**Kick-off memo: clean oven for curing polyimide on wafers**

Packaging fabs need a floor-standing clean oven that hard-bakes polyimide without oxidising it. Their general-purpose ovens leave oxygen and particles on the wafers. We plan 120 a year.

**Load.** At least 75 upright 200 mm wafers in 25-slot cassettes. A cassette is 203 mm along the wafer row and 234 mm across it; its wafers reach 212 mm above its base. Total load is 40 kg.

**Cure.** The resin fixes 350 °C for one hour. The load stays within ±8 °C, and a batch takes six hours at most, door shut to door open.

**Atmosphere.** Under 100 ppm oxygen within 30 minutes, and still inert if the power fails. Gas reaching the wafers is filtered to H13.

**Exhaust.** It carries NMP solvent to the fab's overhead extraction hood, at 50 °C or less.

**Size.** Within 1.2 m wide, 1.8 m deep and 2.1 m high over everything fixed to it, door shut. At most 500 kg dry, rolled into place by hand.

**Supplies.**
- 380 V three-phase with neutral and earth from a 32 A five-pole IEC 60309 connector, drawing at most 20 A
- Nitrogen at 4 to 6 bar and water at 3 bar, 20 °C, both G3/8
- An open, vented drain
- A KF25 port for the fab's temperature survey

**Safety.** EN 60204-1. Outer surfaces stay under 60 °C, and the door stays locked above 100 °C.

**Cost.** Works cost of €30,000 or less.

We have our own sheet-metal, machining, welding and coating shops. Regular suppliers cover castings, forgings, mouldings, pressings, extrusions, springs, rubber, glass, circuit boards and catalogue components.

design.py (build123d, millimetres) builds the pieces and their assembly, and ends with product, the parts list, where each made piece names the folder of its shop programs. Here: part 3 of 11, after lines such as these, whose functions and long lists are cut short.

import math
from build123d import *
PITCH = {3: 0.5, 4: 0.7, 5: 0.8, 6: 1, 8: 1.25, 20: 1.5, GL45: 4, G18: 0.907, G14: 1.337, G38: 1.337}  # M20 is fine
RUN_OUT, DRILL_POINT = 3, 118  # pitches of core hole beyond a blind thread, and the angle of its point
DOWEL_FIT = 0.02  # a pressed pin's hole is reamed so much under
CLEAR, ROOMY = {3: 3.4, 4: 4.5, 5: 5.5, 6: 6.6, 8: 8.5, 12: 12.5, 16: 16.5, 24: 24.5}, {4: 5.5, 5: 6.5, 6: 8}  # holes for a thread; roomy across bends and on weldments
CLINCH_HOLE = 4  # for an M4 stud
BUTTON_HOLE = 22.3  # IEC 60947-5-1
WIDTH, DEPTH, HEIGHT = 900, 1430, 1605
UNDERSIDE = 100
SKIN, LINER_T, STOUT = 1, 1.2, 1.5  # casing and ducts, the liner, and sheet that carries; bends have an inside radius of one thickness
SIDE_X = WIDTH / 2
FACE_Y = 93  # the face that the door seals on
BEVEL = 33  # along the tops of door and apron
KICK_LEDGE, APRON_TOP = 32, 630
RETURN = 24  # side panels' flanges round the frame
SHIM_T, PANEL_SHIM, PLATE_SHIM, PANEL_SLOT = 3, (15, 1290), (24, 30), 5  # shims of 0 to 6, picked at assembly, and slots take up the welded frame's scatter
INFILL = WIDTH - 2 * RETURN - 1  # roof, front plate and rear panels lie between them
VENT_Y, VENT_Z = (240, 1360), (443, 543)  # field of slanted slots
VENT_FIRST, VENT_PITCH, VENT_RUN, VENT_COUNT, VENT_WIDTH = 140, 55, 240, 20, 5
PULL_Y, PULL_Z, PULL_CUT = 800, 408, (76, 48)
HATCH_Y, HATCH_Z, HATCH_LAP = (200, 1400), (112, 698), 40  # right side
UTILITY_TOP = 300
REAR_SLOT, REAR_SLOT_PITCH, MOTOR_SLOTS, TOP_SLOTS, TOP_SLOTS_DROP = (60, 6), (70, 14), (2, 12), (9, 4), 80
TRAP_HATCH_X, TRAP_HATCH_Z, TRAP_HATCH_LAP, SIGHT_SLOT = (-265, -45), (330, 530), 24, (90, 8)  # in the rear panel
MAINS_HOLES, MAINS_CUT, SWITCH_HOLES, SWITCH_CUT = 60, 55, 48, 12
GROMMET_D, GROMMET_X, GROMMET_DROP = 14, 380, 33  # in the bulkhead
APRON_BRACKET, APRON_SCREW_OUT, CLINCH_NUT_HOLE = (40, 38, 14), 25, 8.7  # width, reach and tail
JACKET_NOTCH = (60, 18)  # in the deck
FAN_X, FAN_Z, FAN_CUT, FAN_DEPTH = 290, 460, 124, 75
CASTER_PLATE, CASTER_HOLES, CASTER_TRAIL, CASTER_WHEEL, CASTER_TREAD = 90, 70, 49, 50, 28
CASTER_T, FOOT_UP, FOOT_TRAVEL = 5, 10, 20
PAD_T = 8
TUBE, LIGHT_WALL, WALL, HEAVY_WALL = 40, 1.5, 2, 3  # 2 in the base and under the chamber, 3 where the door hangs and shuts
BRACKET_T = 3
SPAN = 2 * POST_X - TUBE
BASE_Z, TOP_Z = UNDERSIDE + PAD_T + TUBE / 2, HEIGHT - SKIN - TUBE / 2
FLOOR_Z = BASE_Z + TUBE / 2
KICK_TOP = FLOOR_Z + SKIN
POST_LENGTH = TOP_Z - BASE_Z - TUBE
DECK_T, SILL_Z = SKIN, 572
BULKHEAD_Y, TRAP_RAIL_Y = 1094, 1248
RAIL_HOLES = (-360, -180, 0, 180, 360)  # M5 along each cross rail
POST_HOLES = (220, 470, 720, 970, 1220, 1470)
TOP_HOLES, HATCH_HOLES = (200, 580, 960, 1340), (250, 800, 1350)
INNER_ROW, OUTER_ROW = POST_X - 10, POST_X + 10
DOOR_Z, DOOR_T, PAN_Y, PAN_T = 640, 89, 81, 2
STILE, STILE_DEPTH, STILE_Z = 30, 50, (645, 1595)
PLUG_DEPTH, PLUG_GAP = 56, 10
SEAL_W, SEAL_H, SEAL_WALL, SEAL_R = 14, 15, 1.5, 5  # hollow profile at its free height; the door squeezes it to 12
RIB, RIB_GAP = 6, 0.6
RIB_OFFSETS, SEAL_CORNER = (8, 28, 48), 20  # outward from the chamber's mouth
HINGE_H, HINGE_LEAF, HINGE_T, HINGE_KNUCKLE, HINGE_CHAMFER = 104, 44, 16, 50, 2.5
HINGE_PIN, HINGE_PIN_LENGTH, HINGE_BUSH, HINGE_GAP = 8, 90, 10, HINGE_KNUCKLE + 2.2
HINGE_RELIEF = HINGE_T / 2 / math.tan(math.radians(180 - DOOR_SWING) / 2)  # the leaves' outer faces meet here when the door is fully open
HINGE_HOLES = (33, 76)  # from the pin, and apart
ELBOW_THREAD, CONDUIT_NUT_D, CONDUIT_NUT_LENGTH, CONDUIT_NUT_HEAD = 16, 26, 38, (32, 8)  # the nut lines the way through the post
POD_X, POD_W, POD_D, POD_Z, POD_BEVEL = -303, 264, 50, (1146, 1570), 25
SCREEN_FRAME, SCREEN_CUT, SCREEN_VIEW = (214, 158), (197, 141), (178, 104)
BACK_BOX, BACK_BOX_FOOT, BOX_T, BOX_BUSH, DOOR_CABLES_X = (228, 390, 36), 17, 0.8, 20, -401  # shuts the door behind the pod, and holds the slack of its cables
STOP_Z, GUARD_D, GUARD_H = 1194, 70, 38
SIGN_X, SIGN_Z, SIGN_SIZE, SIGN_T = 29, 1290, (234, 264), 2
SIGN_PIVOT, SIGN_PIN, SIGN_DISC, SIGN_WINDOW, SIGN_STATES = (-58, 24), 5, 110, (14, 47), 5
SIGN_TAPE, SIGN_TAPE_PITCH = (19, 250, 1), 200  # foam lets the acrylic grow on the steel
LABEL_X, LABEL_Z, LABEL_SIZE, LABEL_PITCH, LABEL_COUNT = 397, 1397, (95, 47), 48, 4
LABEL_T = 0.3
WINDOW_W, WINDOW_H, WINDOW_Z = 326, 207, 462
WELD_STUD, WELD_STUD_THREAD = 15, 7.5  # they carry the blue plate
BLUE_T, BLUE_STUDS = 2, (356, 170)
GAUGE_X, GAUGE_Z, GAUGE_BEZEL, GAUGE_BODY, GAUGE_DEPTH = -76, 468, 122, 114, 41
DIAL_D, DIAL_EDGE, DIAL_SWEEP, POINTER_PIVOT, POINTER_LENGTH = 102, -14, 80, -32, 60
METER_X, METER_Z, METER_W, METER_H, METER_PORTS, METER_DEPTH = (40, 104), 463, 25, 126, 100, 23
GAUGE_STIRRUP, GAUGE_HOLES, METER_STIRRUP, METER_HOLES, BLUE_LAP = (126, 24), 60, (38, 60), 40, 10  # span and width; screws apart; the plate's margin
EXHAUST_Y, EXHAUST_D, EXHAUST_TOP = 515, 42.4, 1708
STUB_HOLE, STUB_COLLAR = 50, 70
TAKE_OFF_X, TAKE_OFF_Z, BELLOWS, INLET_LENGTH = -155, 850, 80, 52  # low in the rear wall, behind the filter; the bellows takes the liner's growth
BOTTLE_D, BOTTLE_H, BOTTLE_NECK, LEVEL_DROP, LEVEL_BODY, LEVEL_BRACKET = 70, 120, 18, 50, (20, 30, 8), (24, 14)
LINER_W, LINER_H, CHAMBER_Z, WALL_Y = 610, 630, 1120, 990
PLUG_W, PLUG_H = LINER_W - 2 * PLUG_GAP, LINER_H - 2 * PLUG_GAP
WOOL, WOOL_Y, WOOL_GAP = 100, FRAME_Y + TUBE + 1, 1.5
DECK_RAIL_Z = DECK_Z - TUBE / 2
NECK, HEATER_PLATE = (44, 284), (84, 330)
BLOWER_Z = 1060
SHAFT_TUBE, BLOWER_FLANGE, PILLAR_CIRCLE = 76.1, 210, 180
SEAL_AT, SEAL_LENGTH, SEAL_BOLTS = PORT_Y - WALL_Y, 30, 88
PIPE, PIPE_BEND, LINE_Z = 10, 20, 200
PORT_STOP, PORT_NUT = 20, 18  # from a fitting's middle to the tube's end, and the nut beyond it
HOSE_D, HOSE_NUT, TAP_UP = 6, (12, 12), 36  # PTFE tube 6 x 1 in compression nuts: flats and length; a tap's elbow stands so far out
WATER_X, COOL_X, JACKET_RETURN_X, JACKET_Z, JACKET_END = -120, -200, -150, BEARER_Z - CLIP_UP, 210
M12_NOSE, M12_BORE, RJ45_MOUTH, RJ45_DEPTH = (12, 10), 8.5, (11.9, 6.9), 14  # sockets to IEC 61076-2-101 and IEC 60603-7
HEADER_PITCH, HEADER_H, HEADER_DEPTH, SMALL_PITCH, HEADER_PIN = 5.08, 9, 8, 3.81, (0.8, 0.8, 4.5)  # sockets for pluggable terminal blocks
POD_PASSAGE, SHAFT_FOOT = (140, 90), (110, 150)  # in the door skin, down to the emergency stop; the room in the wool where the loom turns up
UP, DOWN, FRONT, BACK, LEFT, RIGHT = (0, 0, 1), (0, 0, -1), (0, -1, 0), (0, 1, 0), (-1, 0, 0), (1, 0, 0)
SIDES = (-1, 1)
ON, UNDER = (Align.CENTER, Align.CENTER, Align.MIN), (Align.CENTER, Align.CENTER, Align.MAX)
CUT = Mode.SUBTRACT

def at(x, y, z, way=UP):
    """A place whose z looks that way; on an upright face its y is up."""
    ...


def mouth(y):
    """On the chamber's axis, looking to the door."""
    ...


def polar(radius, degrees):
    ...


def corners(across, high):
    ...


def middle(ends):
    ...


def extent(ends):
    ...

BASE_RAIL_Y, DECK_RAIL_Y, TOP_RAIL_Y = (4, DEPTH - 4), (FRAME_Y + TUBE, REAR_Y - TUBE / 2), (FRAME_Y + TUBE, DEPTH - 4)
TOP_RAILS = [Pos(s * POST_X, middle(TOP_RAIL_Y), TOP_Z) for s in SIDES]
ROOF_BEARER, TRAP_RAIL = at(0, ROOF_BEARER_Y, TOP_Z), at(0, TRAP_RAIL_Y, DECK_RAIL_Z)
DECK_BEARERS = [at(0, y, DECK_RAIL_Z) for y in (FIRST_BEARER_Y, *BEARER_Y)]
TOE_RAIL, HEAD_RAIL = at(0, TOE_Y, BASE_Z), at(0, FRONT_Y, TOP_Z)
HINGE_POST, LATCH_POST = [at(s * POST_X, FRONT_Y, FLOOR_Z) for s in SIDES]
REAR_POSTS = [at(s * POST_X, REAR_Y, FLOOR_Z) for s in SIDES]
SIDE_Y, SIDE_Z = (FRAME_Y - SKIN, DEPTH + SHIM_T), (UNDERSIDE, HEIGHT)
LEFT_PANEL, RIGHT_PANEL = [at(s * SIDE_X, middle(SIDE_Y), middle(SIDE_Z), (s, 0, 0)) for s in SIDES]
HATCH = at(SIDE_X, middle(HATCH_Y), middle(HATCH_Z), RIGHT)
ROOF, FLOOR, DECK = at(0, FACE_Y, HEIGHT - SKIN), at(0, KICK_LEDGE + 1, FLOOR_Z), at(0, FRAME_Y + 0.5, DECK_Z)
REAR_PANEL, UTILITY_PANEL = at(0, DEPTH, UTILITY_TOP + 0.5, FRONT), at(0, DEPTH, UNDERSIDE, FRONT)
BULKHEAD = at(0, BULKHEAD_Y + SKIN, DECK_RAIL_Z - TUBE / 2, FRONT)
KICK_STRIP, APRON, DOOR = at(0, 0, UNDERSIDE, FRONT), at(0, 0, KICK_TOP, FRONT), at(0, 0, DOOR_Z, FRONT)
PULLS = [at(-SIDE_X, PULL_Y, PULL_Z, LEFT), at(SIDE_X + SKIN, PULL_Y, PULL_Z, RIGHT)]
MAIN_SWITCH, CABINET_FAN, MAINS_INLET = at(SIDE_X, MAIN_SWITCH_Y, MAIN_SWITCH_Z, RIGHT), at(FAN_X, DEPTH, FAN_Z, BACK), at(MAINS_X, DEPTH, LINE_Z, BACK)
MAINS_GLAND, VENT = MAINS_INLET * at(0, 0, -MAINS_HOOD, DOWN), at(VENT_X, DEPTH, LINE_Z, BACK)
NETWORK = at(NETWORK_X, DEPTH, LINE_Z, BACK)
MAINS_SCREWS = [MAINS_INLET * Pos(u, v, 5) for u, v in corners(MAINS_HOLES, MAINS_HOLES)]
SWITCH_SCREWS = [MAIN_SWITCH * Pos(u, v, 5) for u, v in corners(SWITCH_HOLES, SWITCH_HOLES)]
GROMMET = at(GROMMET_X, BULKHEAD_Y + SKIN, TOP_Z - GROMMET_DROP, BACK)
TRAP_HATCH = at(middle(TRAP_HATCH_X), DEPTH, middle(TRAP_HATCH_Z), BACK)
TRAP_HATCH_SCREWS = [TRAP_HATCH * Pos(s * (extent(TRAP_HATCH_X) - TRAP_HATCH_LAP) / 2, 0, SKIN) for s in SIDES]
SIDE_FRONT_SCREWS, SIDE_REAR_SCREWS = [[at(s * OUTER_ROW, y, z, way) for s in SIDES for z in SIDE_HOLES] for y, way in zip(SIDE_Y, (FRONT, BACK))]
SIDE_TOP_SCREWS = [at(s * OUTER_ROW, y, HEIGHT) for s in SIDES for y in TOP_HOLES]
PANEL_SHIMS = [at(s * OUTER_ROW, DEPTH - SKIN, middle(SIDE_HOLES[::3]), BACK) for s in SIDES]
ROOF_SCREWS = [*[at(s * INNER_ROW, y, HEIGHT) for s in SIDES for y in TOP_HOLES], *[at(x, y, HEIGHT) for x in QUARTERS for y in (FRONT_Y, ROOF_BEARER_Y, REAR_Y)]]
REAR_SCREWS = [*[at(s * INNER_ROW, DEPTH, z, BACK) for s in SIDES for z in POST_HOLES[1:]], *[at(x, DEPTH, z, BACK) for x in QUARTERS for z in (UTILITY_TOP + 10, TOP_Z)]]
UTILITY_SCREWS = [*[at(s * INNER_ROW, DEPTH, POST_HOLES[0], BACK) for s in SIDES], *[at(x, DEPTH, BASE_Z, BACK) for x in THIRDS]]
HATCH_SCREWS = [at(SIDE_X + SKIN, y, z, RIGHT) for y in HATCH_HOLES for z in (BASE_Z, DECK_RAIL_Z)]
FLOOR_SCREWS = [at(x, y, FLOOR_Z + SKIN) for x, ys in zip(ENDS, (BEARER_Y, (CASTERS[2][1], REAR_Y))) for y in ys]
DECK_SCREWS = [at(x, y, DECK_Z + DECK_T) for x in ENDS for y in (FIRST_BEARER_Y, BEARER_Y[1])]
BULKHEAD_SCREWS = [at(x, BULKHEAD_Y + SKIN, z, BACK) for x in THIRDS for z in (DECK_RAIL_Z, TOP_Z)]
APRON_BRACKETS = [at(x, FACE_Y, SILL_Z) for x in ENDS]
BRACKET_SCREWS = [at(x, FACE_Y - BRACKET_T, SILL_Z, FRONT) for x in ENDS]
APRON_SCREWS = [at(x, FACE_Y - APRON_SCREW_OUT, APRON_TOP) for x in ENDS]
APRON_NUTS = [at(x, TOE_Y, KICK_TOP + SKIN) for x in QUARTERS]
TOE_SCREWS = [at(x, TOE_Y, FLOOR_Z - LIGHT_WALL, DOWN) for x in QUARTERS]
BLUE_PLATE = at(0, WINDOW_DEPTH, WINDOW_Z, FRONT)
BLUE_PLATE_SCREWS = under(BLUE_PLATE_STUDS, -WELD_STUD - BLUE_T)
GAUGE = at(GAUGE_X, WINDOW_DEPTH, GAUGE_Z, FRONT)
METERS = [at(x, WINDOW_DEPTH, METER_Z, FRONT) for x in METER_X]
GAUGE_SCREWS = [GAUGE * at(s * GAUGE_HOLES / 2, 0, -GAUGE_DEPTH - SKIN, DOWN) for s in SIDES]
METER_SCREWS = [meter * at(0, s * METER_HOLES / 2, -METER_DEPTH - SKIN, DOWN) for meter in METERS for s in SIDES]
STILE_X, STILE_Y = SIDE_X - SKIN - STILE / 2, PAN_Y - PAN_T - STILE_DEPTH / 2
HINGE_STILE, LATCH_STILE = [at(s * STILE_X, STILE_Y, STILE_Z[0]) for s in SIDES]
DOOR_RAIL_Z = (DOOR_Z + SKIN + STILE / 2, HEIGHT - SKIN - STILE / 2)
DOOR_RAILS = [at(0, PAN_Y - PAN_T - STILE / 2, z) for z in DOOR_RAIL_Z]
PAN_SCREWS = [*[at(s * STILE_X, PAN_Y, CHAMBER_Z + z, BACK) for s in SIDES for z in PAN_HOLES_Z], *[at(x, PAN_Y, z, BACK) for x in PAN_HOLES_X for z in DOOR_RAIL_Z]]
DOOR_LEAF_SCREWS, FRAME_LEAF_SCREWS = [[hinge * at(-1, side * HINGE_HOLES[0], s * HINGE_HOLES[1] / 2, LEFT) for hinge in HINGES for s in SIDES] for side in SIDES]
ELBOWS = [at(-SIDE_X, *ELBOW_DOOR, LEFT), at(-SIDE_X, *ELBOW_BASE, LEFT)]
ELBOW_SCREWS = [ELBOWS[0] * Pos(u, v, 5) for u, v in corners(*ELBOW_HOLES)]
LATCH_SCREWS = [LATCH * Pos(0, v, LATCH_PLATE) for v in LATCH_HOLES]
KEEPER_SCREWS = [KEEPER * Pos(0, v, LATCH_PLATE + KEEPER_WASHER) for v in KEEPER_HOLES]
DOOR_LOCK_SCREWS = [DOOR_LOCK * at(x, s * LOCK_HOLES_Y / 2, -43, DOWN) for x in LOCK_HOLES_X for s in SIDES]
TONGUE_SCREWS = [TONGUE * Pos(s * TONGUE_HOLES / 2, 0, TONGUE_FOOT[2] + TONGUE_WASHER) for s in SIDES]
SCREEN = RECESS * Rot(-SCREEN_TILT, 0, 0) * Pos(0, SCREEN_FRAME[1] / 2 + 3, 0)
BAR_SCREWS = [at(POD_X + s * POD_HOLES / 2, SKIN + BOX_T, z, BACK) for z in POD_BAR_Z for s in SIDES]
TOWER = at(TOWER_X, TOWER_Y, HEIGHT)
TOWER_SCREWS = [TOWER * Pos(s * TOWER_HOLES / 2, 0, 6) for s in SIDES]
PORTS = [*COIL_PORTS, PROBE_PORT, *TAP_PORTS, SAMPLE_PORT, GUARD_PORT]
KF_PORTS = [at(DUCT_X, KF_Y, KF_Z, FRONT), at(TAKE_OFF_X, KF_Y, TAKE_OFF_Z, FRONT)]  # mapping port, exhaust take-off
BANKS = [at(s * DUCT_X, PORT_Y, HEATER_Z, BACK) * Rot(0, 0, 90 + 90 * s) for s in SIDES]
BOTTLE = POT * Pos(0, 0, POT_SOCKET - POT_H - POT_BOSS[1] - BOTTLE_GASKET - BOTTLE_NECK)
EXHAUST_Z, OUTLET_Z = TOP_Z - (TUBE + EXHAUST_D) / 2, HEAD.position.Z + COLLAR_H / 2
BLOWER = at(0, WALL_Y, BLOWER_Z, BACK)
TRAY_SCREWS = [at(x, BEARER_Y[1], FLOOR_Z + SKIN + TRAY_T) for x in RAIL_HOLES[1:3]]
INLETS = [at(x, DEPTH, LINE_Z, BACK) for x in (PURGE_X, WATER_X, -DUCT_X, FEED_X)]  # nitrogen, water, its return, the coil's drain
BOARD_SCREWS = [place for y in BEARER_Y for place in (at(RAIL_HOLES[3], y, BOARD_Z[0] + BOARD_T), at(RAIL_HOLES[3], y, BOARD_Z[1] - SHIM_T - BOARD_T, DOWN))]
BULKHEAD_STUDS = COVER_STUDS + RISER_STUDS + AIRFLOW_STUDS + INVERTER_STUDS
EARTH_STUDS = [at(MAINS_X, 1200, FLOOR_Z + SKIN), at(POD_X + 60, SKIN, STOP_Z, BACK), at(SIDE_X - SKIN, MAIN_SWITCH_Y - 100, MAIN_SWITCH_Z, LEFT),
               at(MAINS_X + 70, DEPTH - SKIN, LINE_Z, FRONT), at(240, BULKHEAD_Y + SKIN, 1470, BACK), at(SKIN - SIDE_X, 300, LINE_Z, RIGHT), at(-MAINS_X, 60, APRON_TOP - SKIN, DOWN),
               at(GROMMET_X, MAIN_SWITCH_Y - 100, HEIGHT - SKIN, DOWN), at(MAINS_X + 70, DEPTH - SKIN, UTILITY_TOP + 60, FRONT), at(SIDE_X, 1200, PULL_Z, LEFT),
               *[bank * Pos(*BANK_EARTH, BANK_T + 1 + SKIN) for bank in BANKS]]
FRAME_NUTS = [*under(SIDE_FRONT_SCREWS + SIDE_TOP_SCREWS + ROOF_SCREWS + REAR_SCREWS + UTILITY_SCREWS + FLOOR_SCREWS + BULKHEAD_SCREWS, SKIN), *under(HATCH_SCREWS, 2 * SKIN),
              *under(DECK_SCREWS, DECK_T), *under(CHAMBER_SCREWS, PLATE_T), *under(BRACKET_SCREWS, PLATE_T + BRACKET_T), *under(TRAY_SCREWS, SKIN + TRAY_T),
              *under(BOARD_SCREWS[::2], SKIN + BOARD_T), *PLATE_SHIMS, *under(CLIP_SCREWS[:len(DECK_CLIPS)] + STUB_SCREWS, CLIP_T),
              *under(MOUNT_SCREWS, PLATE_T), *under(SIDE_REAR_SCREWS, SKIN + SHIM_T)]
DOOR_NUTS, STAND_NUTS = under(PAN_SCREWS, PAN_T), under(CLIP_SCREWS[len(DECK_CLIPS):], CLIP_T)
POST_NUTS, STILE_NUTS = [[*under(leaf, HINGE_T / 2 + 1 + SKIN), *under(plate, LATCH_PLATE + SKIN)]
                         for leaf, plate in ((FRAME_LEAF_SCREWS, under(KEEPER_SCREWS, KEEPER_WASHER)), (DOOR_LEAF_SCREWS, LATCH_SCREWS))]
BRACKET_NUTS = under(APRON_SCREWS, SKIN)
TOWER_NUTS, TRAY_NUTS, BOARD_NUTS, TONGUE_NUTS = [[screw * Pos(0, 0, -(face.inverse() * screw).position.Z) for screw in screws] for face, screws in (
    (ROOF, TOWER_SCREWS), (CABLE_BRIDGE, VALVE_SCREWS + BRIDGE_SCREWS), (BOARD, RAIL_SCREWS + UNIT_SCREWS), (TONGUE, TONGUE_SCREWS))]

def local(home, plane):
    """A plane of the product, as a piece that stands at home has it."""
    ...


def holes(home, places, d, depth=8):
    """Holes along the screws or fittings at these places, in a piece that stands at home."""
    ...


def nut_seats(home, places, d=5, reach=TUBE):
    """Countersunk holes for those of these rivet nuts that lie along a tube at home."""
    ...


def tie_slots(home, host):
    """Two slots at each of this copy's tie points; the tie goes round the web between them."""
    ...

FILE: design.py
def m12_socket(home, place):
    d, length = M12_NOSE
    with Locations(home.inverse() * place * Pos(0, 0, length)):
        Cylinder(d / 2, length + 2, align=UNDER)
        Cylinder(M12_BORE / 2, length - 1, align=UNDER, mode=CUT)


def header(home, place, poles, pitch=HEADER_PITCH):
    """The socket of a pluggable terminal block."""
    with Locations(home.inverse() * place):
        Box(poles * pitch + 0.4, HEADER_H, 2 * HEADER_DEPTH, mode=CUT)
        with Locations((0, 0, -HEADER_DEPTH)), GridLocations(pitch, 1, poles, 1):
            Box(*HEADER_PIN, align=ON)


def core(d):
    """The tapping drill for a thread."""
    return round(d - PITCH[d], 1)


def tapped(d, depth, *places):
    """Blind threads under these places, each with its core hole and the drill's point beyond it."""
    r, floor = core(d) / 2, depth + RUN_OUT * PITCH[d]
    with Locations(*places):
        Cylinder(d / 2, depth, align=UNDER, mode=CUT)
        Cylinder(r, floor, align=UNDER, mode=CUT)
        with Locations((0, 0, -floor)):
            Cone(0, r, r / math.tan(math.radians(DRILL_POINT / 2)), align=UNDER, mode=CUT)


def relief(d):
    """The length of the undercut between a thread and its shoulder."""
    return math.ceil(3 * PITCH[d]) / 2


def half_section(*points):
    """The outline (radius, z) of a turned piece."""
    with BuildSketch(Plane.XZ) as section:
        Polygon(*points, align=None)
    return section.sketch


def threaded_end(d, length, z=0):
    """Hangs under a shoulder at z, with its undercut and chamfer."""
    r, deep, neck, tip = d / 2, 0.75 * PITCH[d], z - relief(d), z - length
    return half_section((0, z), (0, tip), (r - deep, tip), (r, tip + deep), (r, neck), (r - deep, neck), (r - deep, z))


def ring(outside, inside=0, z=0):
    with BuildSketch(Plane.XY.offset(z)) as section:
        Circle(outside / 2)
        if inside:
            Circle(inside / 2, mode=CUT)
    return section.sketch


def hexagon(flats, z=0, plane=Plane.XY):
    with BuildSketch(plane.offset(z)) as section:
        RegularPolygon(flats / 2, 6, major_radius=False)
    return section.sketch


def hollow_section(plane, wall, w=TUBE, h=TUBE):
    with BuildSketch(plane) as section:
        RectangleRounded(w, h, 2 * wall)
        RectangleRounded(w - 2 * wall, h - 2 * wall, wall, mode=CUT)
    return section.sketch


def folded(plane, path, t=SKIN):
    """The section of a sheet that is bent at each corner of path; the metal lies to the right of it."""
    face_side = [Vector(*p) for p in path]
    ways = [(b - a).normalized() for a, b in zip(face_side, face_side[1:])]
    right = [Vector(w.Y, -w.X) for w in ways]
    far_side = [p + (a + b) * (t / (1 + a.dot(b))) for p, a, b in zip(face_side, [right[0], *right], [*right, right[-1]])]
    with BuildSketch(plane) as section:
        Polygon(*[(p.X, p.Y) for p in far_side + face_side[::-1]], align=None)
        for k in range(1, len(path) - 1):
            inner, outer = (far_side[k], face_side[k]) if ways[k - 1].cross(ways[k]).Z < 0 else (face_side[k], far_side[k])
            fillet(section.vertices().sort_by_distance(inner)[0], t)
            fillet(section.vertices().sort_by_distance(outer)[0], 2 * t)
    return section.sketch


def pan(width, path, t=SKIN, cheek=None):
    """A sheet with its outer face on z = 0, folded toward -z along path (y, z), and with a cheek folded down at each side.
    The cheeks fill the path unless their outline is given; the corners are open, for an outside weld."""
    bend, half = 2 * t, width / 2
    first = [z for _, z in path].index(0)
    low, high = path[first][0] + bend * (first > 0), path[first + 1][0] - bend
    upper = Vector(*path[first + 1])
    slope = (Vector(*path[first + 2]) - upper).normalized()
    inner, outer = [upper + slope * bend + Vector(-slope.Y, slope.X) * out for out in (-bend, t)]
    with BuildPart() as sheet:
        extrude(folded(Plane.YZ, path, t), half - t - 0.2, both=True)
        with BuildSketch(Plane.YZ.offset(-half), Plane.YZ.offset(half)):
            Polygon((low - 2 * bend, t), (low - 2 * bend, -bend), (low, -bend), (inner.X, inner.Y), (outer.X, outer.Y), (outer.X, t), align=None)
        extrude(amount=bend, both=True, mode=CUT)  # corner reliefs, filled by the weld
        for s in SIDES:
            turn = [(s * (half - bend - 1), 0), (s * half, 0), (s * half, -bend - 1)][::s]
            extrude(folded(Plane.XZ.offset(-low), turn, t), high - low, dir=BACK)
            with BuildSketch(Plane.YZ.offset(s * (half - t / 2))) as side:
                Polygon(*(cheek or path)[::-1], align=None)
                for corner in [p for p in path[1:-1] if p[1] < 0]:
                    fillet(side.vertices().sort_by_distance((*corner, 0))[0], bend)
                Rectangle(4 * HEIGHT, 2 * bend, mode=CUT)
            extrude(amount=t / 2, both=True)
    return sheet.part


def tray(width, height, depth, t=SKIN):
    return pan(width, [(-height / 2, -depth), (-height / 2, 0), (height / 2, 0), (height / 2, -depth)], t)


def collar_half(width, height, depth, t=SKIN):
    """Two of these angles weld up to a rectangular collar of that outside size."""
    with BuildPart() as half:
        extrude(folded(Plane.XY, [(-width / 2, t - height / 2), (-width / 2, height / 2), (width / 2, height / 2)], t), depth, dir=UP)
    return half.part


def bent_pipe(route, d=PIPE, wall=1, radius=PIPE_BEND):
    """Tube bent at each corner of route; its origin is where it starts."""
    points = [Vector(*p) - Vector(*route[0]) for p in route]
    with BuildPart() as pipe:
        with BuildLine() as line:
            reached = points[0]
            for before, corner, after in zip(points, points[1:], points[2:]):
                a, b = (before - corner).normalized(), (after - corner).normalized()
                half = math.radians(a.get_angle(b)) / 2
                start, end = corner + a * (radius / math.tan(half)), corner + b * (radius / math.tan(half))
                if (start - reached).length > 0.01:
                    Line(reached, start)
                ThreePointArc(start, corner + (a + b).normalized() * (radius / math.sin(half) - radius), end)
                reached = end
            Line(reached, points[-1])
        with BuildSketch(Plane(points[0], z_dir=points[1])):
            Circle(d / 2)
            Circle(d / 2 - wall, mode=CUT)
        sweep(path=line.line)
    return pipe.part


def make_ring(outside, inside, length):
    """A plain disc, washer or length of tube."""
    with BuildPart() as plain:
        extrude(ring(outside, inside), length)
    return plain.part


def hose_ends(*places):
    """A compression nut for the PTFE tube on each of these places."""
    flats, length = HOSE_NUT
    for place in places:
        extrude(hexagon(flats, 0, Plane(place)), length)
        with Locations(place):
            Cylinder(HOSE_D / 2, length, align=ON, mode=CUT)


# ---------------------------------------------------------------- frame


def long_rail(ends, wall=WALL):
    with BuildPart() as rail:
        extrude(hollow_section(Plane.XZ, wall), extent(ends) / 2, both=True)
    return rail.part


def side_rail(ends, wall=WALL):
    """Drilled in both walls, so that it serves either side."""
    with BuildPart() as rail:
        add(long_rail(ends, wall))
        nut_seats(Pos(0, middle(ends)), [at(s * TUBE / 2, y, 0, (s, 0, 0)) for s in SIDES for y in HATCH_HOLES])
    return rail.part


def make_base_rail():
    return side_rail(BASE_RAIL_Y)


def make_deck_rail():
    return side_rail(DECK_RAIL_Y, LIGHT_WALL)


def make_top_rail():
    with BuildPart() as rail:
        add(long_rail(TOP_RAIL_Y, LIGHT_WALL))
        nut_seats(TOP_RAILS[0], FRAME_NUTS)
    return rail.part


def make_cross_rail():
    with BuildPart() as rail:
        extrude(hollow_section(Plane.YZ, LIGHT_WALL), SPAN / 2, both=True)
        nut_seats(Location(), [at(x, 0, TUBE / 2) for x in RAIL_HOLES])
    return rail.part


def bearer(home, wall=WALL):
    with BuildPart() as rail:
        extrude(hollow_section(Plane.YZ, wall), SPAN / 2, both=True)
        nut_seats(home, FRAME_NUTS)
    return rail.part


def make_deck_bearer():
    return bearer(DECK_BEARERS[-1])


def make_roof_bearer():
    return bearer(ROOF_BEARER, LIGHT_WALL)


def make_trap_rail():
    return bearer(TRAP_RAIL, LIGHT_WALL)


def make_edge_rail():
    with BuildPart() as rail:
        add(make_cross_rail())
        nut_seats(Location(), [at(x, TUBE / 2, 0, BACK) for x in RAIL_HOLES])
    return rail.part


def make_toe_rail():
    with BuildPart() as rail:
        extrude(hollow_section(Plane.YZ, LIGHT_WALL), SPAN / 2, both=True)
        holes(TOE_RAIL, TOE_SCREWS, 7)
        holes(TOE_RAIL, [screw * Pos(0, 0, TUBE) for screw in TOE_SCREWS], 13)
    return rail.part


def make_head_rail():
    with BuildPart() as rail:
        extrude(hollow_section(Plane.YZ, WALL), SIDE_X - 4, both=True)
        nut_seats(HEAD_RAIL, FRAME_NUTS)
        nut_seats(HEAD_RAIL, TOWER_NUTS, 4)
        holes(HEAD_RAIL, [TOWER], 12, 2 * TUBE)
    return rail.part


def front_post(home):
    with BuildPart() as post:
        extrude(hollow_section(Plane.XY, HEAVY_WALL), POST_LENGTH)
        nut_seats(home, FRAME_NUTS)
        nut_seats(home, POST_NUTS, 6)
    return post.part


def make_hinge_post():
    with BuildPart() as post:
        add(front_post(HINGE_POST))
        holes(HINGE_POST, ELBOWS[1:], CONDUIT_NUT_D, 2 * TUBE)
    return post.part


def make_latch_post():
    return front_post(LATCH_POST)


def make_rear_post():
    """Drilled to serve either side."""
    with BuildPart() as post:
        extrude(hollow_section(Plane.XY, LIGHT_WALL), POST_LENGTH)
        nut_seats(REAR_POSTS[1], [at(x, DEPTH - SKIN, z, BACK) for x in (INNER_ROW, OUTER_ROW) for z in POST_HOLES])
    return post.part


def make_caster_pad():
    with BuildPart() as pad:
        with BuildSketch():
            RectangleRounded(CASTER_PLATE + 2, CASTER_PLATE + 2, 6)
            with Locations(*corners(CASTER_HOLES, CASTER_HOLES)):
                Circle(4, mode=CUT)  # M8
        extrude(amount=PAD_T)
    return pad.part


# ---------------------------------------------------------------- levelling caster


def make_caster_plate():
    with BuildPart() as plate:
        with BuildSketch():
            RectangleRounded(CASTER_PLATE, CASTER_PLATE, 8)
            with Locations(*corners(CASTER_HOLES, CASTER_HOLES)):
                Circle(4.5, mode=CUT)
        extrude(amount=-CASTER_T)
        revolve(half_section((0, 0), (0, -19), (9.95, -19), (9.95, -11), (32, -11), (32, 0)), Axis.Z)  # race and king pin
    return plate.part


def make_caster_body():
    axle, cheek, low = (CASTER_TRAIL, CASTER_WHEEL / 2), CASTER_TREAD / 2 + 8, FOOT_UP + 10
    with BuildPart() as body:
        with BuildSketch(Plane.XZ) as side:
            Polygon((0, low), (CASTER_TRAIL, low), (CASTER_TRAIL + 13, axle[1]), (CASTER_TRAIL + 4, 76), (0, 76), align=None)
            fillet(side.vertices().group_by(Axis.Y)[-1].sort_by(Axis.X)[-1], 16)
            with Locations(axle):
                Circle(13.5)
        extrude(amount=40, both=True)
        with BuildSketch():
            Polygon(polar(37.5, -72), (CASTER_TRAIL + 14, -cheek), (CASTER_TRAIL + 14, cheek), polar(37.5, 72), align=None)
        extrude(amount=UNDERSIDE, mode=Mode.INTERSECT)  # the cheeks run out of the bell
        with BuildSketch(Plane.XZ) as bell:
            Polygon((0, low), (38, low), (38, 76), (35, UNDERSIDE - 11), (0, UNDERSIDE - 11), align=None)
            fillet(bell.vertices().filter_by(lambda v: v.X > 1), 5)
        revolve(axis=Axis.Z)
        with Locations(at(axle[0], 0, axle[1], FRONT)):
            Cylinder(CASTER_WHEEL / 2 + 3, CASTER_TREAD + 1, mode=CUT)
            Cylinder(4, 80, mode=CUT)
        with BuildSketch(Plane.XZ):
            with Locations((-2, 62)):
                RectangleRounded(46, 26, 6)
        extrude(amount=40, both=True, mode=CUT)  # window to the thumbwheel
        extrude(ring(58, z=49), 26, mode=CUT)
        Cylinder(6.1, 80, align=ON, mode=CUT)
        extrude(ring(20, z=UNDERSIDE - 19.5), 9, mode=CUT)
    return body.part


def make_caster_wheel():
    with BuildPart() as wheel:
        Cylinder(CASTER_WHEEL / 2, CASTER_TREAD)
        fillet(wheel.edges().filter_by(GeomType.CIRCLE), 3)
        Cylinder(3.95, CASTER_TREAD + 22)
    return wheel.part


def make_caster_thumbwheel():
    with BuildPart() as wheel:
        with BuildSketch(Plane.XY.offset(49)):
            Circle(28)
            with PolarLocations(29, 12):
                Circle(4, mode=CUT)
            Circle(6.05, mode=CUT)
        extrude(amount=26)
    return wheel.part


def make_caster_foot():
    with BuildPart() as foot:
        revolve(half_section((0, 0), (23, 0), (23, 6), (20, 10), (6, 10), (6, 68), (0, 68)), Axis.Z)
    return foot.part


# ---------------------------------------------------------------- casing


def vent_slots(plane):
    """The slanted slots of a side, each cut short where it leaves the field."""
    slope = extent(VENT_Z) / VENT_RUN
    with BuildSketch(plane) as slots:
        for k in range(VENT_COUNT):
            top = VENT_FIRST + k * VENT_PITCH
            ends = max(top, VENT_Y[0]), min(top + VENT_RUN, VENT_Y[1])
            with Locations((middle(ends), VENT_Z[1] - (middle(ends) - top) * slope)):
                SlotCenterToCenter(extent(ends) * math.hypot(1, slope), VENT_WIDTH, rotation=-math.degrees(math.atan(slope)))
    return slots.sketch


def side_panel(home):
    half = extent(SIDE_Z) / 2
    with BuildPart() as panel:
        add(pan(extent(SIDE_Y), [(-half, 0), (half, 0), (half, -RETURN)], cheek=[(-half, -RETURN), (-half, 0), (half, 0), (half, -RETURN)]))
        with Locations(home.inverse() * Pos(home.position.X, SIDE_Y[0], UNDERSIDE)):
            Box(3 * RETURN, 4 * SKIN, FLOOR_Z + 2 - UNDERSIDE, align=ON, mode=CUT)  # the base rail passes here
        holes(home, SIDE_FRONT_SCREWS + SIDE_REAR_SCREWS, ROOMY[5])
        with BuildSketch(*[Plane(home.inverse() * screw) for screw in SIDE_TOP_SCREWS]) as slots:
            SlotCenterToCenter(PANEL_SLOT, CLEAR[5], rotation=90)
        extrude(slots.sketch, 2 * SKIN, both=True, mode=CUT)
    return panel.part


def make_panel_shim():
    """Fills the gap between a rear post and the side panel's return."""
    with BuildPart() as shim:
        Box(*PANEL_SHIM, SHIM_T, align=ON)
        holes(PANEL_SHIMS[0], SIDE_REAR_SCREWS, ROOMY[5])
    return shim.part


def make_left_panel():
    face = local(LEFT_PANEL, Plane.YZ.offset(-SIDE_X))
    with BuildPart() as panel:
        add(side_panel(LEFT_PANEL))
        extrude(vent_slots(face), SKIN, both=True, mode=CUT)
        with Locations(LEFT_PANEL.inverse() * PULLS[0]):
            Box(*PULL_CUT, 4 * SKIN, mode=CUT)
        holes(LEFT_PANEL, FRAME_LEAF_SCREWS, ROOMY[6], 16)
        holes(LEFT_PANEL, ELBOWS[1:], 22)
        holes(LEFT_PANEL, EARTH_STUDS[5:6], CLINCH_HOLE)
    return panel.part


def make_right_panel():
    with BuildPart() as panel:
        add(side_panel(RIGHT_PANEL))
        with BuildSketch(Plane(RIGHT_PANEL.inverse() * HATCH)):
            RectangleRounded(extent(HATCH_Y) - 2 * HATCH_LAP, extent(HATCH_Z) - 2 * HATCH_LAP, 10)
        extrude(amount=-SKIN, mode=CUT)
        holes(RIGHT_PANEL, HATCH_SCREWS, ROOMY[5])
        holes(RIGHT_PANEL, KEEPER_SCREWS, ROOMY[6], 16)
        holes(RIGHT_PANEL, [MAIN_SWITCH], SWITCH_CUT)
        holes(RIGHT_PANEL, SWITCH_SCREWS, CLEAR[4])
        holes(RIGHT_PANEL, EARTH_STUDS[2:3], CLINCH_HOLE)
    return panel.part


def make_service_hatch():
    with BuildPart() as hatch:
        with BuildSketch():
            RectangleRounded(extent(HATCH_Y), extent(HATCH_Z), 8)
        extrude(amount=SKIN)
        extrude(vent_slots(local(HATCH, Plane.YZ.offset(SIDE_X))), SKIN, both=True, mode=CUT)
        with Locations(HATCH.inverse() * PULLS[1]):
            Box(*PULL_CUT, 4 * SKIN, mode=CUT)
        holes(HATCH, HATCH_SCREWS, ROOMY[5])
        holes(HATCH, EARTH_STUDS[9:10], CLINCH_HOLE)
    return hatch.part


def make_recessed_pull():
    w, h = PULL_CUT
    with BuildPart() as pull:
        with BuildSketch():
            RectangleRounded(w + 8, h + 8, 3)
        extrude(amount=2)
        Box(w - 0.2, h - 0.2, 18, align=UNDER)
        with BuildSketch(Plane.YZ):
            Polygon((-h / 2 - 0.5, -SKIN), (-h / 2 + 0.1, -6), (h / 2 - 0.1, -6), (h / 2 + 0.5, -SKIN), align=None)
        extrude(amount=10, both=True)  # barbs
        with BuildSketch(Plane.XY.offset(2)):
            RectangleRounded(w - 3, h - 3, 3)
        extrude(amount=-18.5, mode=CUT)
    return pull.part


FROM_EDGE = (Align.CENTER, Align.MIN, Align.MIN)


def make_roof():
    with BuildPart() as roof:
        Box(INFILL, DEPTH - FACE_Y, SKIN, align=FROM_EDGE)
        holes(ROOF, ROOF_SCREWS, ROOMY[5])
        holes(ROOF, TOWER_SCREWS, ROOMY[4], 12)
        holes(ROOF, [TOWER], 14)
        holes(ROOF, EARTH_STUDS[7:8], CLINCH_HOLE)
        holes(ROOF, [at(0, EXHAUST_Y, HEIGHT)], STUB_HOLE)
    return roof.part


def make_floor():
    with BuildPart() as floor:
        Box(SPAN - 3, DEPTH - 4 - FLOOR.position.Y, SKIN, align=FROM_EDGE)
        holes(FLOOR, FLOOR_SCREWS + TRAY_SCREWS + BOARD_SCREWS, ROOMY[5])
        holes(FLOOR, EARTH_STUDS[:1], CLINCH_HOLE)
        tie_slots(FLOOR, "Floor-1")
    return floor.part


def make_deck():
    with BuildPart() as deck:
        Box(SPAN - 3, BULKHEAD_Y - 1 - DECK.position.Y, DECK_T, align=FROM_EDGE)
        with Locations(((WATER_X + JACKET_RETURN_X) / 2, 0)):
            Box(JACKET_NOTCH[0], 2 * JACKET_NOTCH[1], 3 * DECK_T, mode=CUT)  # the jacket's tails
        holes(DECK, DECK_SCREWS, ROOMY[5])
        holes(DECK, DOOR_LOCK_SCREWS, ROOMY[5], 60)
    return deck.part


def make_bulkhead():
    with BuildPart() as wall:
        Box(SPAN - 3, TOP_Z - DECK_RAIL_Z + TUBE - 2, SKIN, align=FROM_EDGE)
        holes(BULKHEAD, BULKHEAD_SCREWS, ROOMY[5])
        holes(BULKHEAD, PORTS, 28, 20)
        holes(BULKHEAD, KF_PORTS, 44, 60)
        holes(BULKHEAD, [at(0, BULKHEAD_Y, EXHAUST_Z, BACK)], STUB_HOLE - 4)
        holes(BULKHEAD, [BLOWER], BLOWER_FLANGE + 4, SEAL_AT)
        holes(BULKHEAD, [GROMMET], GROMMET_D)
        holes(BULKHEAD, BULKHEAD_STUDS + EARTH_STUDS[4:5], CLINCH_HOLE)
        with Locations(*[BULKHEAD.inverse() * bank for bank in BANKS]):
            Box(HEATER_PLATE[0] + 4, HEATER_PLATE[1] + 4, 40, mode=CUT)
    return wall.part


def make_cable_bush(d, length, slit=0):
    with BuildPart() as bush:
        revolve(half_section((d / 2 - 1, -length), (d / 2, -length), (d / 2, 0), (d / 2 + 1.5, 0), (d / 2 + 1.5, 1.5), (d / 2, 1.5), (d / 2 - 1, 0.5)), Axis.Z)
        if slit:
            Box(slit, d, 4 * length, align=(Align.CENTER, Align.MAX, Align.CENTER), mode=CUT)
    return bush.part


def make_rear_panel():
    with BuildPart() as panel:
        Box(INFILL, HEIGHT - SKIN - REAR_PANEL.position.Z, SKIN, align=FROM_EDGE)
        with BuildSketch(local(REAR_PANEL, Plane.XZ.offset(-DEPTH))):
            with Locations((0, BLOWER_Z)), GridLocations(*REAR_SLOT_PITCH, *MOTOR_SLOTS):  # air for the motor
                SlotOverall(*REAR_SLOT)
            with Locations((0, TOP_Z - TOP_SLOTS_DROP)), GridLocations(*REAR_SLOT_PITCH, *TOP_SLOTS):
                SlotOverall(*REAR_SLOT)
        extrude(amount=SKIN, mode=CUT)
        with Locations(REAR_PANEL.inverse() * CABINET_FAN):
            Box(FAN_CUT, FAN_CUT, 4 * SKIN, mode=CUT)
        with BuildSketch(Plane(REAR_PANEL.inverse() * TRAP_HATCH)):
            RectangleRounded(extent(TRAP_HATCH_X) - 2 * TRAP_HATCH_LAP, extent(TRAP_HATCH_Z) - 2 * TRAP_HATCH_LAP, 10)
        extrude(amount=-SKIN, mode=CUT)
        holes(REAR_PANEL, TRAP_HATCH_SCREWS, CLINCH_NUT_HOLE)
        holes(REAR_PANEL, REAR_SCREWS, ROOMY[5])
        holes(REAR_PANEL, EARTH_STUDS[8:9], CLINCH_HOLE)
    return panel.part

def make_trap_hatch():
    """Opens on the bottle's pocket and nothing else; the slot shows the bottle's level."""
    with BuildPart() as hatch:
        with BuildSketch():
            RectangleRounded(extent(TRAP_HATCH_X), extent(TRAP_HATCH_Z), 8)
            with Locations((middle(TRAP_HATCH_X) - TAKE_OFF_X, BOTTLE.position.Z - BOTTLE_H / 2 - middle(TRAP_HATCH_Z))):
                SlotOverall(*SIGHT_SLOT, rotation=90, mode=CUT)
        extrude(amount=SKIN)
        holes(TRAP_HATCH, TRAP_HATCH_SCREWS, ROOMY[6])
    return hatch.part


def make_utility_panel():
    with BuildPart() as panel:
        Box(INFILL, UTILITY_TOP - UNDERSIDE, SKIN, align=FROM_EDGE)
        holes(UTILITY_PANEL, UTILITY_SCREWS, ROOMY[5])
        holes(UTILITY_PANEL, INLETS, CLEAR[24])
        holes(UTILITY_PANEL, [MAINS_INLET], MAINS_CUT)
        holes(UTILITY_PANEL, MAINS_SCREWS, CLEAR[4])
        holes(UTILITY_PANEL, [VENT], CLEAR[12])
        holes(UTILITY_PANEL, [NETWORK], BUTTON_HOLE)
        holes(UTILITY_PANEL, EARTH_STUDS[3:4], CLINCH_HOLE)
    return panel.part


def make_kick_strip():
    high, deep = KICK_TOP - UNDERSIDE, SIDE_Y[0] + 2 * SKIN - 0.5
    with BuildPart() as strip:
        add(pan(WIDTH, [(0, 0), (high, 0), (high, -KICK_LEDGE)], cheek=[(0, -deep), (0, 0), (high, 0), (high, -deep)]))
        holes(KICK_STRIP, APRON_NUTS, ROOMY[6])
    return strip.part


def make_apron():
    high, deep = APRON_TOP - KICK_TOP, SIDE_Y[0] - 0.5
    face = [(0, 0), (high - BEVEL, 0), (high, -BEVEL)]
    with BuildPart() as apron:
        add(pan(WIDTH, [(0, -KICK_LEDGE), *face, (high, 1 - FACE_Y)], cheek=[(0, -deep), *face, (high, -deep)]))
        with Locations((0, WINDOW_Z - KICK_TOP)):
            Box(WINDOW_W, WINDOW_H, 4 * SKIN, mode=CUT)
        holes(APRON, APRON_SCREWS, ROOMY[5])
        holes(APRON, APRON_NUTS, CLINCH_NUT_HOLE)
        holes(APRON, EARTH_STUDS[6:7], CLINCH_HOLE)
    return apron.part


def make_apron_bracket():
    (wide, reach, tail), top = APRON_BRACKET, APRON_TOP - SKIN - SILL_Z
    with BuildPart() as bracket:
        extrude(folded(Plane.YZ, [(-reach, top), (0, top), (0, -tail)], BRACKET_T), wide / 2, both=True)
        holes(APRON_BRACKETS[0], BRACKET_SCREWS, ROOMY[5])
        nut_seats(APRON_BRACKETS[0], BRACKET_NUTS[:1])
    return bracket.part


def make_window_reveal():
    return collar_half(WINDOW_W + 2 * SKIN, WINDOW_H + 2 * SKIN, WELD_STUD)


def make_instrument_plate():
    with BuildPart() as plate:
        with BuildSketch():
            RectangleRounded(BLUE_STUDS[0] + 2 * BLUE_LAP, WINDOW_H + 2 * BLUE_LAP, 5)
        extrude(amount=-BLUE_T)
        holes(BLUE_PLATE, BLUE_PLATE_SCREWS, 5.8)
        holes(BLUE_PLATE, [GAUGE], GAUGE_BODY + 1)
        with Locations(*[BLUE_PLATE.inverse() * meter for meter in METERS]):
            Box(METER_W - 2, METER_H - 2, 4 * BLUE_T, mode=CUT)
    return plate.part


def stirrup(span, width, depth, screws):
    """Draws an instrument against the plate from behind."""
    with BuildPart() as clamp:
        extrude(folded(Plane.XZ, [(span / 2, -BLUE_T), (span / 2, -depth - SKIN), (-span / 2, -depth - SKIN), (-span / 2, -BLUE_T)]), width / 2, both=True)
        with Locations(*screws):
            Cylinder(CLEAR[4] / 2, 4 * SKIN, mode=CUT)
    return clamp.part


def make_gauge_stirrup():
    return stirrup(*GAUGE_STIRRUP, GAUGE_DEPTH, [GAUGE.inverse() * screw for screw in GAUGE_SCREWS])


def make_meter_stirrup():
    return stirrup(*METER_STIRRUP, METER_DEPTH, [METERS[0].inverse() * screw for screw in METER_SCREWS[:2]])


# ---------------------------------------------------------------- instruments


def make_gauge_case():
    with BuildPart() as case:
        revolve(half_section((0, -GAUGE_DEPTH), (GAUGE_BODY / 2, -GAUGE_DEPTH), (GAUGE_BODY / 2, 0), (GAUGE_BEZEL / 2, 0), (GAUGE_BEZEL / 2, 9),
                             (GAUGE_BEZEL / 2 - 5, 14), (DIAL_D / 2, 14), (DIAL_D / 2, 6), (0, 6)), Axis.Z)
        hose_ends(*[at(0, s * 35, -GAUGE_DEPTH, DOWN) for s in SIDES])  # low, high
        holes(GAUGE, GAUGE_SCREWS, 4, 10)
    return case.part


def make_gauge_dial():
    with BuildPart() as dial:
        with BuildSketch(Plane.XY.offset(6)):
            Circle(DIAL_D / 2 - 0.1)
            with Locations((0, DIAL_EDGE)):
                Rectangle(DIAL_D, DIAL_D, align=(Align.CENTER, Align.MAX), mode=CUT)
            with Locations((-42, 3), (42, 3)):
                Circle(2.5, mode=CUT)
        extrude(amount=4)
        with BuildSketch(Plane.XY.offset(10)):
            with Locations((0, POINTER_PIVOT)):
                with PolarLocations(POINTER_LENGTH, 26, 90 - DIAL_SWEEP / 2, DIAL_SWEEP, endpoint=True):
                    Rectangle(5, 0.6)
                with PolarLocations(POINTER_LENGTH + 2, 6, 90 - DIAL_SWEEP / 2, DIAL_SWEEP, endpoint=True):
                    Rectangle(11, 1)
        extrude(amount=-0.5, mode=CUT)
    return dial.part


def make_gauge_movement():
    """The grey lower face with its zero screw."""
    with BuildPart() as movement:
        with BuildSketch(Plane.XY.offset(6)):
            Circle(DIAL_D / 2 - 0.1)
            with Locations((0, DIAL_EDGE)):
                Rectangle(DIAL_D, DIAL_D, align=(Align.CENTER, Align.MIN), mode=CUT)
        extrude(amount=2)
        with Locations((0, -39, 8)):
            Cylinder(11, 2, align=ON)
        with Locations((0, -44, 10)):
            Cylinder(3, 2, align=ON)
        with Locations((0, -44, 12)):
            Box(6, 1, 2, mode=CUT)
    return movement.part


def make_gauge_pointer():
    with BuildPart() as pointer:
        with BuildSketch(Plane.XY.offset(10)):
            with Locations(Pos(0, POINTER_PIVOT) * Rot(0, 0, 90 + DIAL_SWEEP / 2)):
                Circle(2.5)
                Rectangle(POINTER_LENGTH, 1.2, align=(Align.MIN, Align.CENTER))
        extrude(amount=1)
    return pointer.part


def make_meter_frame():
    with BuildPart() as frame:
        with BuildSketch():
            Rectangle(METER_W, METER_H)
            with Locations((0, 4)):
                Rectangle(13, 84, mode=CUT)
            with Locations((0, -METER_PORTS / 2)):
                Circle(4.2, mode=CUT)
        extrude(amount=5)
        with Locations((9, 4, 5)), GridLocations(1, 8, 1, 10):
            Box(4, 0.6, 0.8, mode=CUT)  # scale
        with Locations((0, 53, 5)):
            Box(METER_W, 1, 1, mode=CUT)
    return frame.part


def make_meter_block():
    port = METER_PORTS / 2
    with BuildPart() as block:
        Box(METER_W - 2.4, METER_H - 2.4, METER_DEPTH, align=UNDER)
        with Locations((0, -port, -METER_DEPTH), (0, port, -METER_DEPTH)):
            Cylinder(8, PORT_STOP, align=UNDER)
            with Locations((0, 0, -PORT_STOP)):
                Cylinder(10, PORT_NUT, align=UNDER)
                Cylinder(PIPE / 2, PORT_NUT, align=UNDER, mode=CUT)
        with Locations((0, -port, -5), (0, port, -5)):
            Cylinder(2.5, 40, align=UNDER, mode=CUT)
        with Locations((0, -port, 0)):
            Cylinder(4, 15, align=UNDER, mode=CUT)  # needle's room, with its seat at the bottom
        with Locations(at(0, -port, -9, BACK)):
            Cylinder(2.5, METER_PORTS, align=ON, mode=CUT)
            with Locations((0, 0, 12)):
                Cone(3.6, 5, METER_PORTS - 12, align=ON, mode=CUT)  # tapered bore
        holes(METERS[0], METER_SCREWS[:2], 4, 9)
    return block.part


def make_meter_knob():
    with BuildPart() as knob:
        revolve(half_section((0, -15.5), (1.5, -15.5), (2, -13), (3, -13), (3, -12), (2, -11), (2, -5), (4, -5), (4, 16), (7, 16), (7, 37), (0, 37)), Axis.Z)
        with Locations((0, 0, 19)), PolarLocations(7.3, 12):
            Cylinder(0.9, 18, align=ON, mode=CUT)
    return knob.part


def make_meter_float():
    with BuildPart() as ball:
        Sphere(3)
    return ball.part


# ---------------------------------------------------------------- door


def make_door_skin():
    high = HEIGHT - DOOR_Z
    with BuildPart() as skin:
        add(pan(WIDTH, [(0, -DOOR_T), (0, 0), (high - BEVEL, 0), (high, -BEVEL), (high, -DOOR_T)]))
        with BuildSketch() as opening:
            with Locations((POD_X, SCREEN.position.Z - 10 - DOOR_Z)):
                Rectangle(SCREEN_FRAME[0], SCREEN_FRAME[1] + 30)
            with Locations((POD_X - SCREEN_FRAME[0] / 2, STOP_Z - 30 - DOOR_Z)):
                Rectangle(*POD_PASSAGE, align=Align.MIN)
            fillet(opening.vertices(), 10)
        extrude(amount=-SKIN, mode=CUT)  # behind the pod
        holes(DOOR, BAR_SCREWS, ROOMY[5])
        holes(DOOR, EARTH_STUDS[1:2], CLINCH_HOLE)
        holes(DOOR, DOOR_LEAF_SCREWS + LATCH_SCREWS, ROOMY[6], 16)
        holes(DOOR, ELBOWS[:1], 24)
        holes(DOOR, ELBOW_SCREWS, ROOMY[4])
    return skin.part


def stile(home):
    with BuildPart() as tube:
        extrude(hollow_section(Plane.XY, HEAVY_WALL, STILE, STILE_DEPTH), extent(STILE_Z))
        nut_seats(home, DOOR_NUTS)
        nut_seats(home, STILE_NUTS, 6)
    return tube.part


def make_hinge_stile():
    with BuildPart() as tube:
        add(stile(HINGE_STILE))
        holes(HINGE_STILE, ELBOWS[:1], 20, 2 * STILE)
        holes(HINGE_STILE, ELBOW_SCREWS, 4, 14)  # M4
    return tube.part


def make_latch_stile():
    return stile(LATCH_STILE)


def make_door_rail():
    with BuildPart() as rail:
        extrude(hollow_section(Plane.YZ, WALL, STILE, STILE), STILE_X - STILE / 2, both=True)
        nut_seats(DOOR_RAILS[0], DOOR_NUTS)
    return rail.part


def make_door_pan():
    with BuildPart() as plate:
        with BuildSketch():
            with Locations((0, middle(DOOR_RAIL_Z) - CHAMBER_Z)):
                RectangleRounded(WIDTH - 5, HEIGHT - DOOR_Z - 5, 3)
            RectangleRounded(PLUG_W - 2 * SKIN, PLUG_H - 2 * SKIN, SKIN, mode=CUT)
        extrude(amount=PAN_T)
        holes(mouth(PAN_Y), PAN_SCREWS, ROOMY[5])
        nut_seats(mouth(PAN_Y), TONGUE_NUTS, 4, WIDTH)
    return plate.part


def make_door_plug():
    return tray(PLUG_W, PLUG_H, PLUG_DEPTH)


def band(offset, width):
    """A band round the chamber's mouth, offset outside it."""
    with BuildSketch() as outline:
        for grown, mode in ((offset + width, Mode.ADD), (offset, CUT)):
            RectangleRounded(LINER_W + 2 * grown, LINER_H + 2 * grown, SEAL_CORNER + grown, mode=mode)
    return outline.sketch


def seal_rib(offset):
    """Square bar, bent round and butted at the bottom; two make a seal's channel."""
    with BuildPart() as rib:
        extrude(band(offset, RIB), -RIB)
        with Locations((0, -LINER_H / 2 - offset)):
            Box(RIB_GAP, 3 * RIB, 3 * RIB, mode=CUT)
    return rib.part


def make_inner_rib():
    return seal_rib(RIB_OFFSETS[0])


def make_middle_rib():
    return seal_rib(RIB_OFFSETS[1])


def make_outer_rib():
    return seal_rib(RIB_OFFSETS[2])


def door_seal(offset):
    """Extruded hollow profile, laid round and vulcanised end to end."""
    with BuildPart() as seal:
        with BuildSketch(Plane.YZ):
            with Locations((-LINER_H / 2 - offset - RIB - SEAL_W / 2, -SEAL_H / 2)):
                RectangleRounded(SEAL_W, SEAL_H, SEAL_R)
                RectangleRounded(SEAL_W - 2 * SEAL_WALL, SEAL_H - 2 * SEAL_WALL, SEAL_R - SEAL_WALL, mode=CUT)
        sweep(path=band(offset + RIB, SEAL_W / 2).face().outer_wire())
    return seal.part


def make_inner_door_seal():
    return door_seal(RIB_OFFSETS[0])


def make_outer_door_seal():
    return door_seal(RIB_OFFSETS[1])


def make_door_wool():
    low, high = DOOR_RAIL_Z[0] + STILE / 2, HEIGHT - BEVEL - 2
    with BuildPart() as slab:
        with Locations((0, low - DOOR_Z, PAN_T - PAN_Y)):
            Box(2 * STILE_X - STILE - 2 * WOOL_GAP, high - low, PAN_Y - PAN_T - SKIN, align=FROM_EDGE)
        with Locations((POD_X, middle(POD_Z) - DOOR_Z)):
            Box(POD_W, extent(POD_Z) + 10, 2 * (SKIN + BACK_BOX[2] + WOOL_GAP), mode=CUT)  # the pod's back box
        with Locations((STILE / 2 - STILE_X, 0)):
            Box(60, 2 * (POD_Z[0] - DOOR_Z), 140, mode=CUT)  # the pod's cables
        with Locations((STILE / 2 - STILE_X, low - DOOR_Z)):
            Box(SHAFT_FOOT[0], 2 * SHAFT_FOOT[1], 2 * PAN_Y, mode=CUT)
        holes(DOOR, TONGUE_SCREWS, 12, 20)
    return slab.part


def wool_slab(x, y, z):
    with BuildPart() as slab:
        Box(x, y, z, align=FROM_EDGE)
    return slab.part


def make_sign_tape():
    with BuildPart() as tape:
        Box(*SIGN_TAPE, align=ON)
    return tape.part


def make_status_sign():
    with BuildPart() as sign:
        with BuildSketch():
            RectangleRounded(*SIGN_SIZE, 5)
        extrude(amount=SIGN_T)
        with Locations((*SIGN_PIVOT, SIGN_T)):
            Cylinder(SIGN_PIN / 2 - 0.05, SIGN_T, align=ON)
            with Locations((0, 0, SIGN_T)):
                Cone(SIGN_PIN, SIGN_PIN / 2, SIGN_T, align=ON)  # the rivet's head keeps the disc where it is set
    return sign.part


def make_status_disc():
    """Its window shows one of the states; the nib at its rim is for the thumb."""
    with BuildSketch() as window:
        Circle(SIGN_WINDOW[1])
        Circle(SIGN_WINDOW[0], mode=CUT)
        Polygon((0, 0), *[polar(SIGN_DISC, 90 + s * 180 / SIGN_STATES) for s in SIDES], align=None, mode=Mode.INTERSECT)
    with BuildPart() as disc:
        with BuildSketch():
            Circle(SIGN_DISC / 2)
            with Locations((SIGN_DISC / 2 - 4, 0)):
                RegularPolygon(8, 4)
            add(window.sketch, mode=CUT)
        extrude(amount=SIGN_T)
        Hole(SIGN_PIN / 2)
    return disc.part


def make_warning_label():
    with BuildPart() as label:
        with BuildSketch():
            RectangleRounded(*LABEL_SIZE, 4)
        extrude(amount=LABEL_T)
    return label.part


def leaf_holes(side):
    return [at(-HINGE_T / 2, side * HINGE_HOLES[0], s * HINGE_HOLES[1] / 2, LEFT) for s in SIDES]


def hinge_leaf(side):
    r, bevel = HINGE_T / 2, HINGE_CHAMFER * math.sqrt(2)
    with BuildPart() as leaf:
        with BuildSketch():
            Circle(r)
            with Locations((0, side * HINGE_LEAF / 2)):
                Rectangle(HINGE_T, HINGE_LEAF)
        extrude(amount=HINGE_H / 2, both=True)
        chamfer(leaf.edges().filter_by(Axis.Z).sort_by_distance((-r, side * HINGE_LEAF, 0))[0], HINGE_CHAMFER)
        with Locations(*[(-r, 0, s * HINGE_H / 2) for s in SIDES]):
            Box(bevel, 2 * HINGE_LEAF, bevel, rotation=(0, 45, 0), mode=CUT)
        if side > 0:
            Box(2 * HINGE_T, 2 * HINGE_RELIEF, HINGE_GAP, mode=CUT)
        else:
            with Locations(*[at(0, 0, s * HINGE_KNUCKLE / 2, (0, 0, s)) for s in SIDES]):
                Box(2 * HINGE_T, 2 * HINGE_RELIEF, HINGE_H, align=ON, mode=CUT)
        Hole((HINGE_PIN - DOWEL_FIT if side > 0 else HINGE_BUSH) / 2)
        with Locations(*leaf_holes(side)):
            CounterBoreHole(3.5, 5.5, r - 1)
    return leaf.part


def make_frame_leaf():
    return hinge_leaf(1)


def make_door_leaf():
    return hinge_leaf(-1)


def make_hinge_bush():
    with BuildPart() as bush:
        revolve(half_section((4.03, -8.5), (5, -8.5), (5, 0), (7.4, 0), (7.4, 1), (4.03, 1)), Axis.Z)
    return bush.part
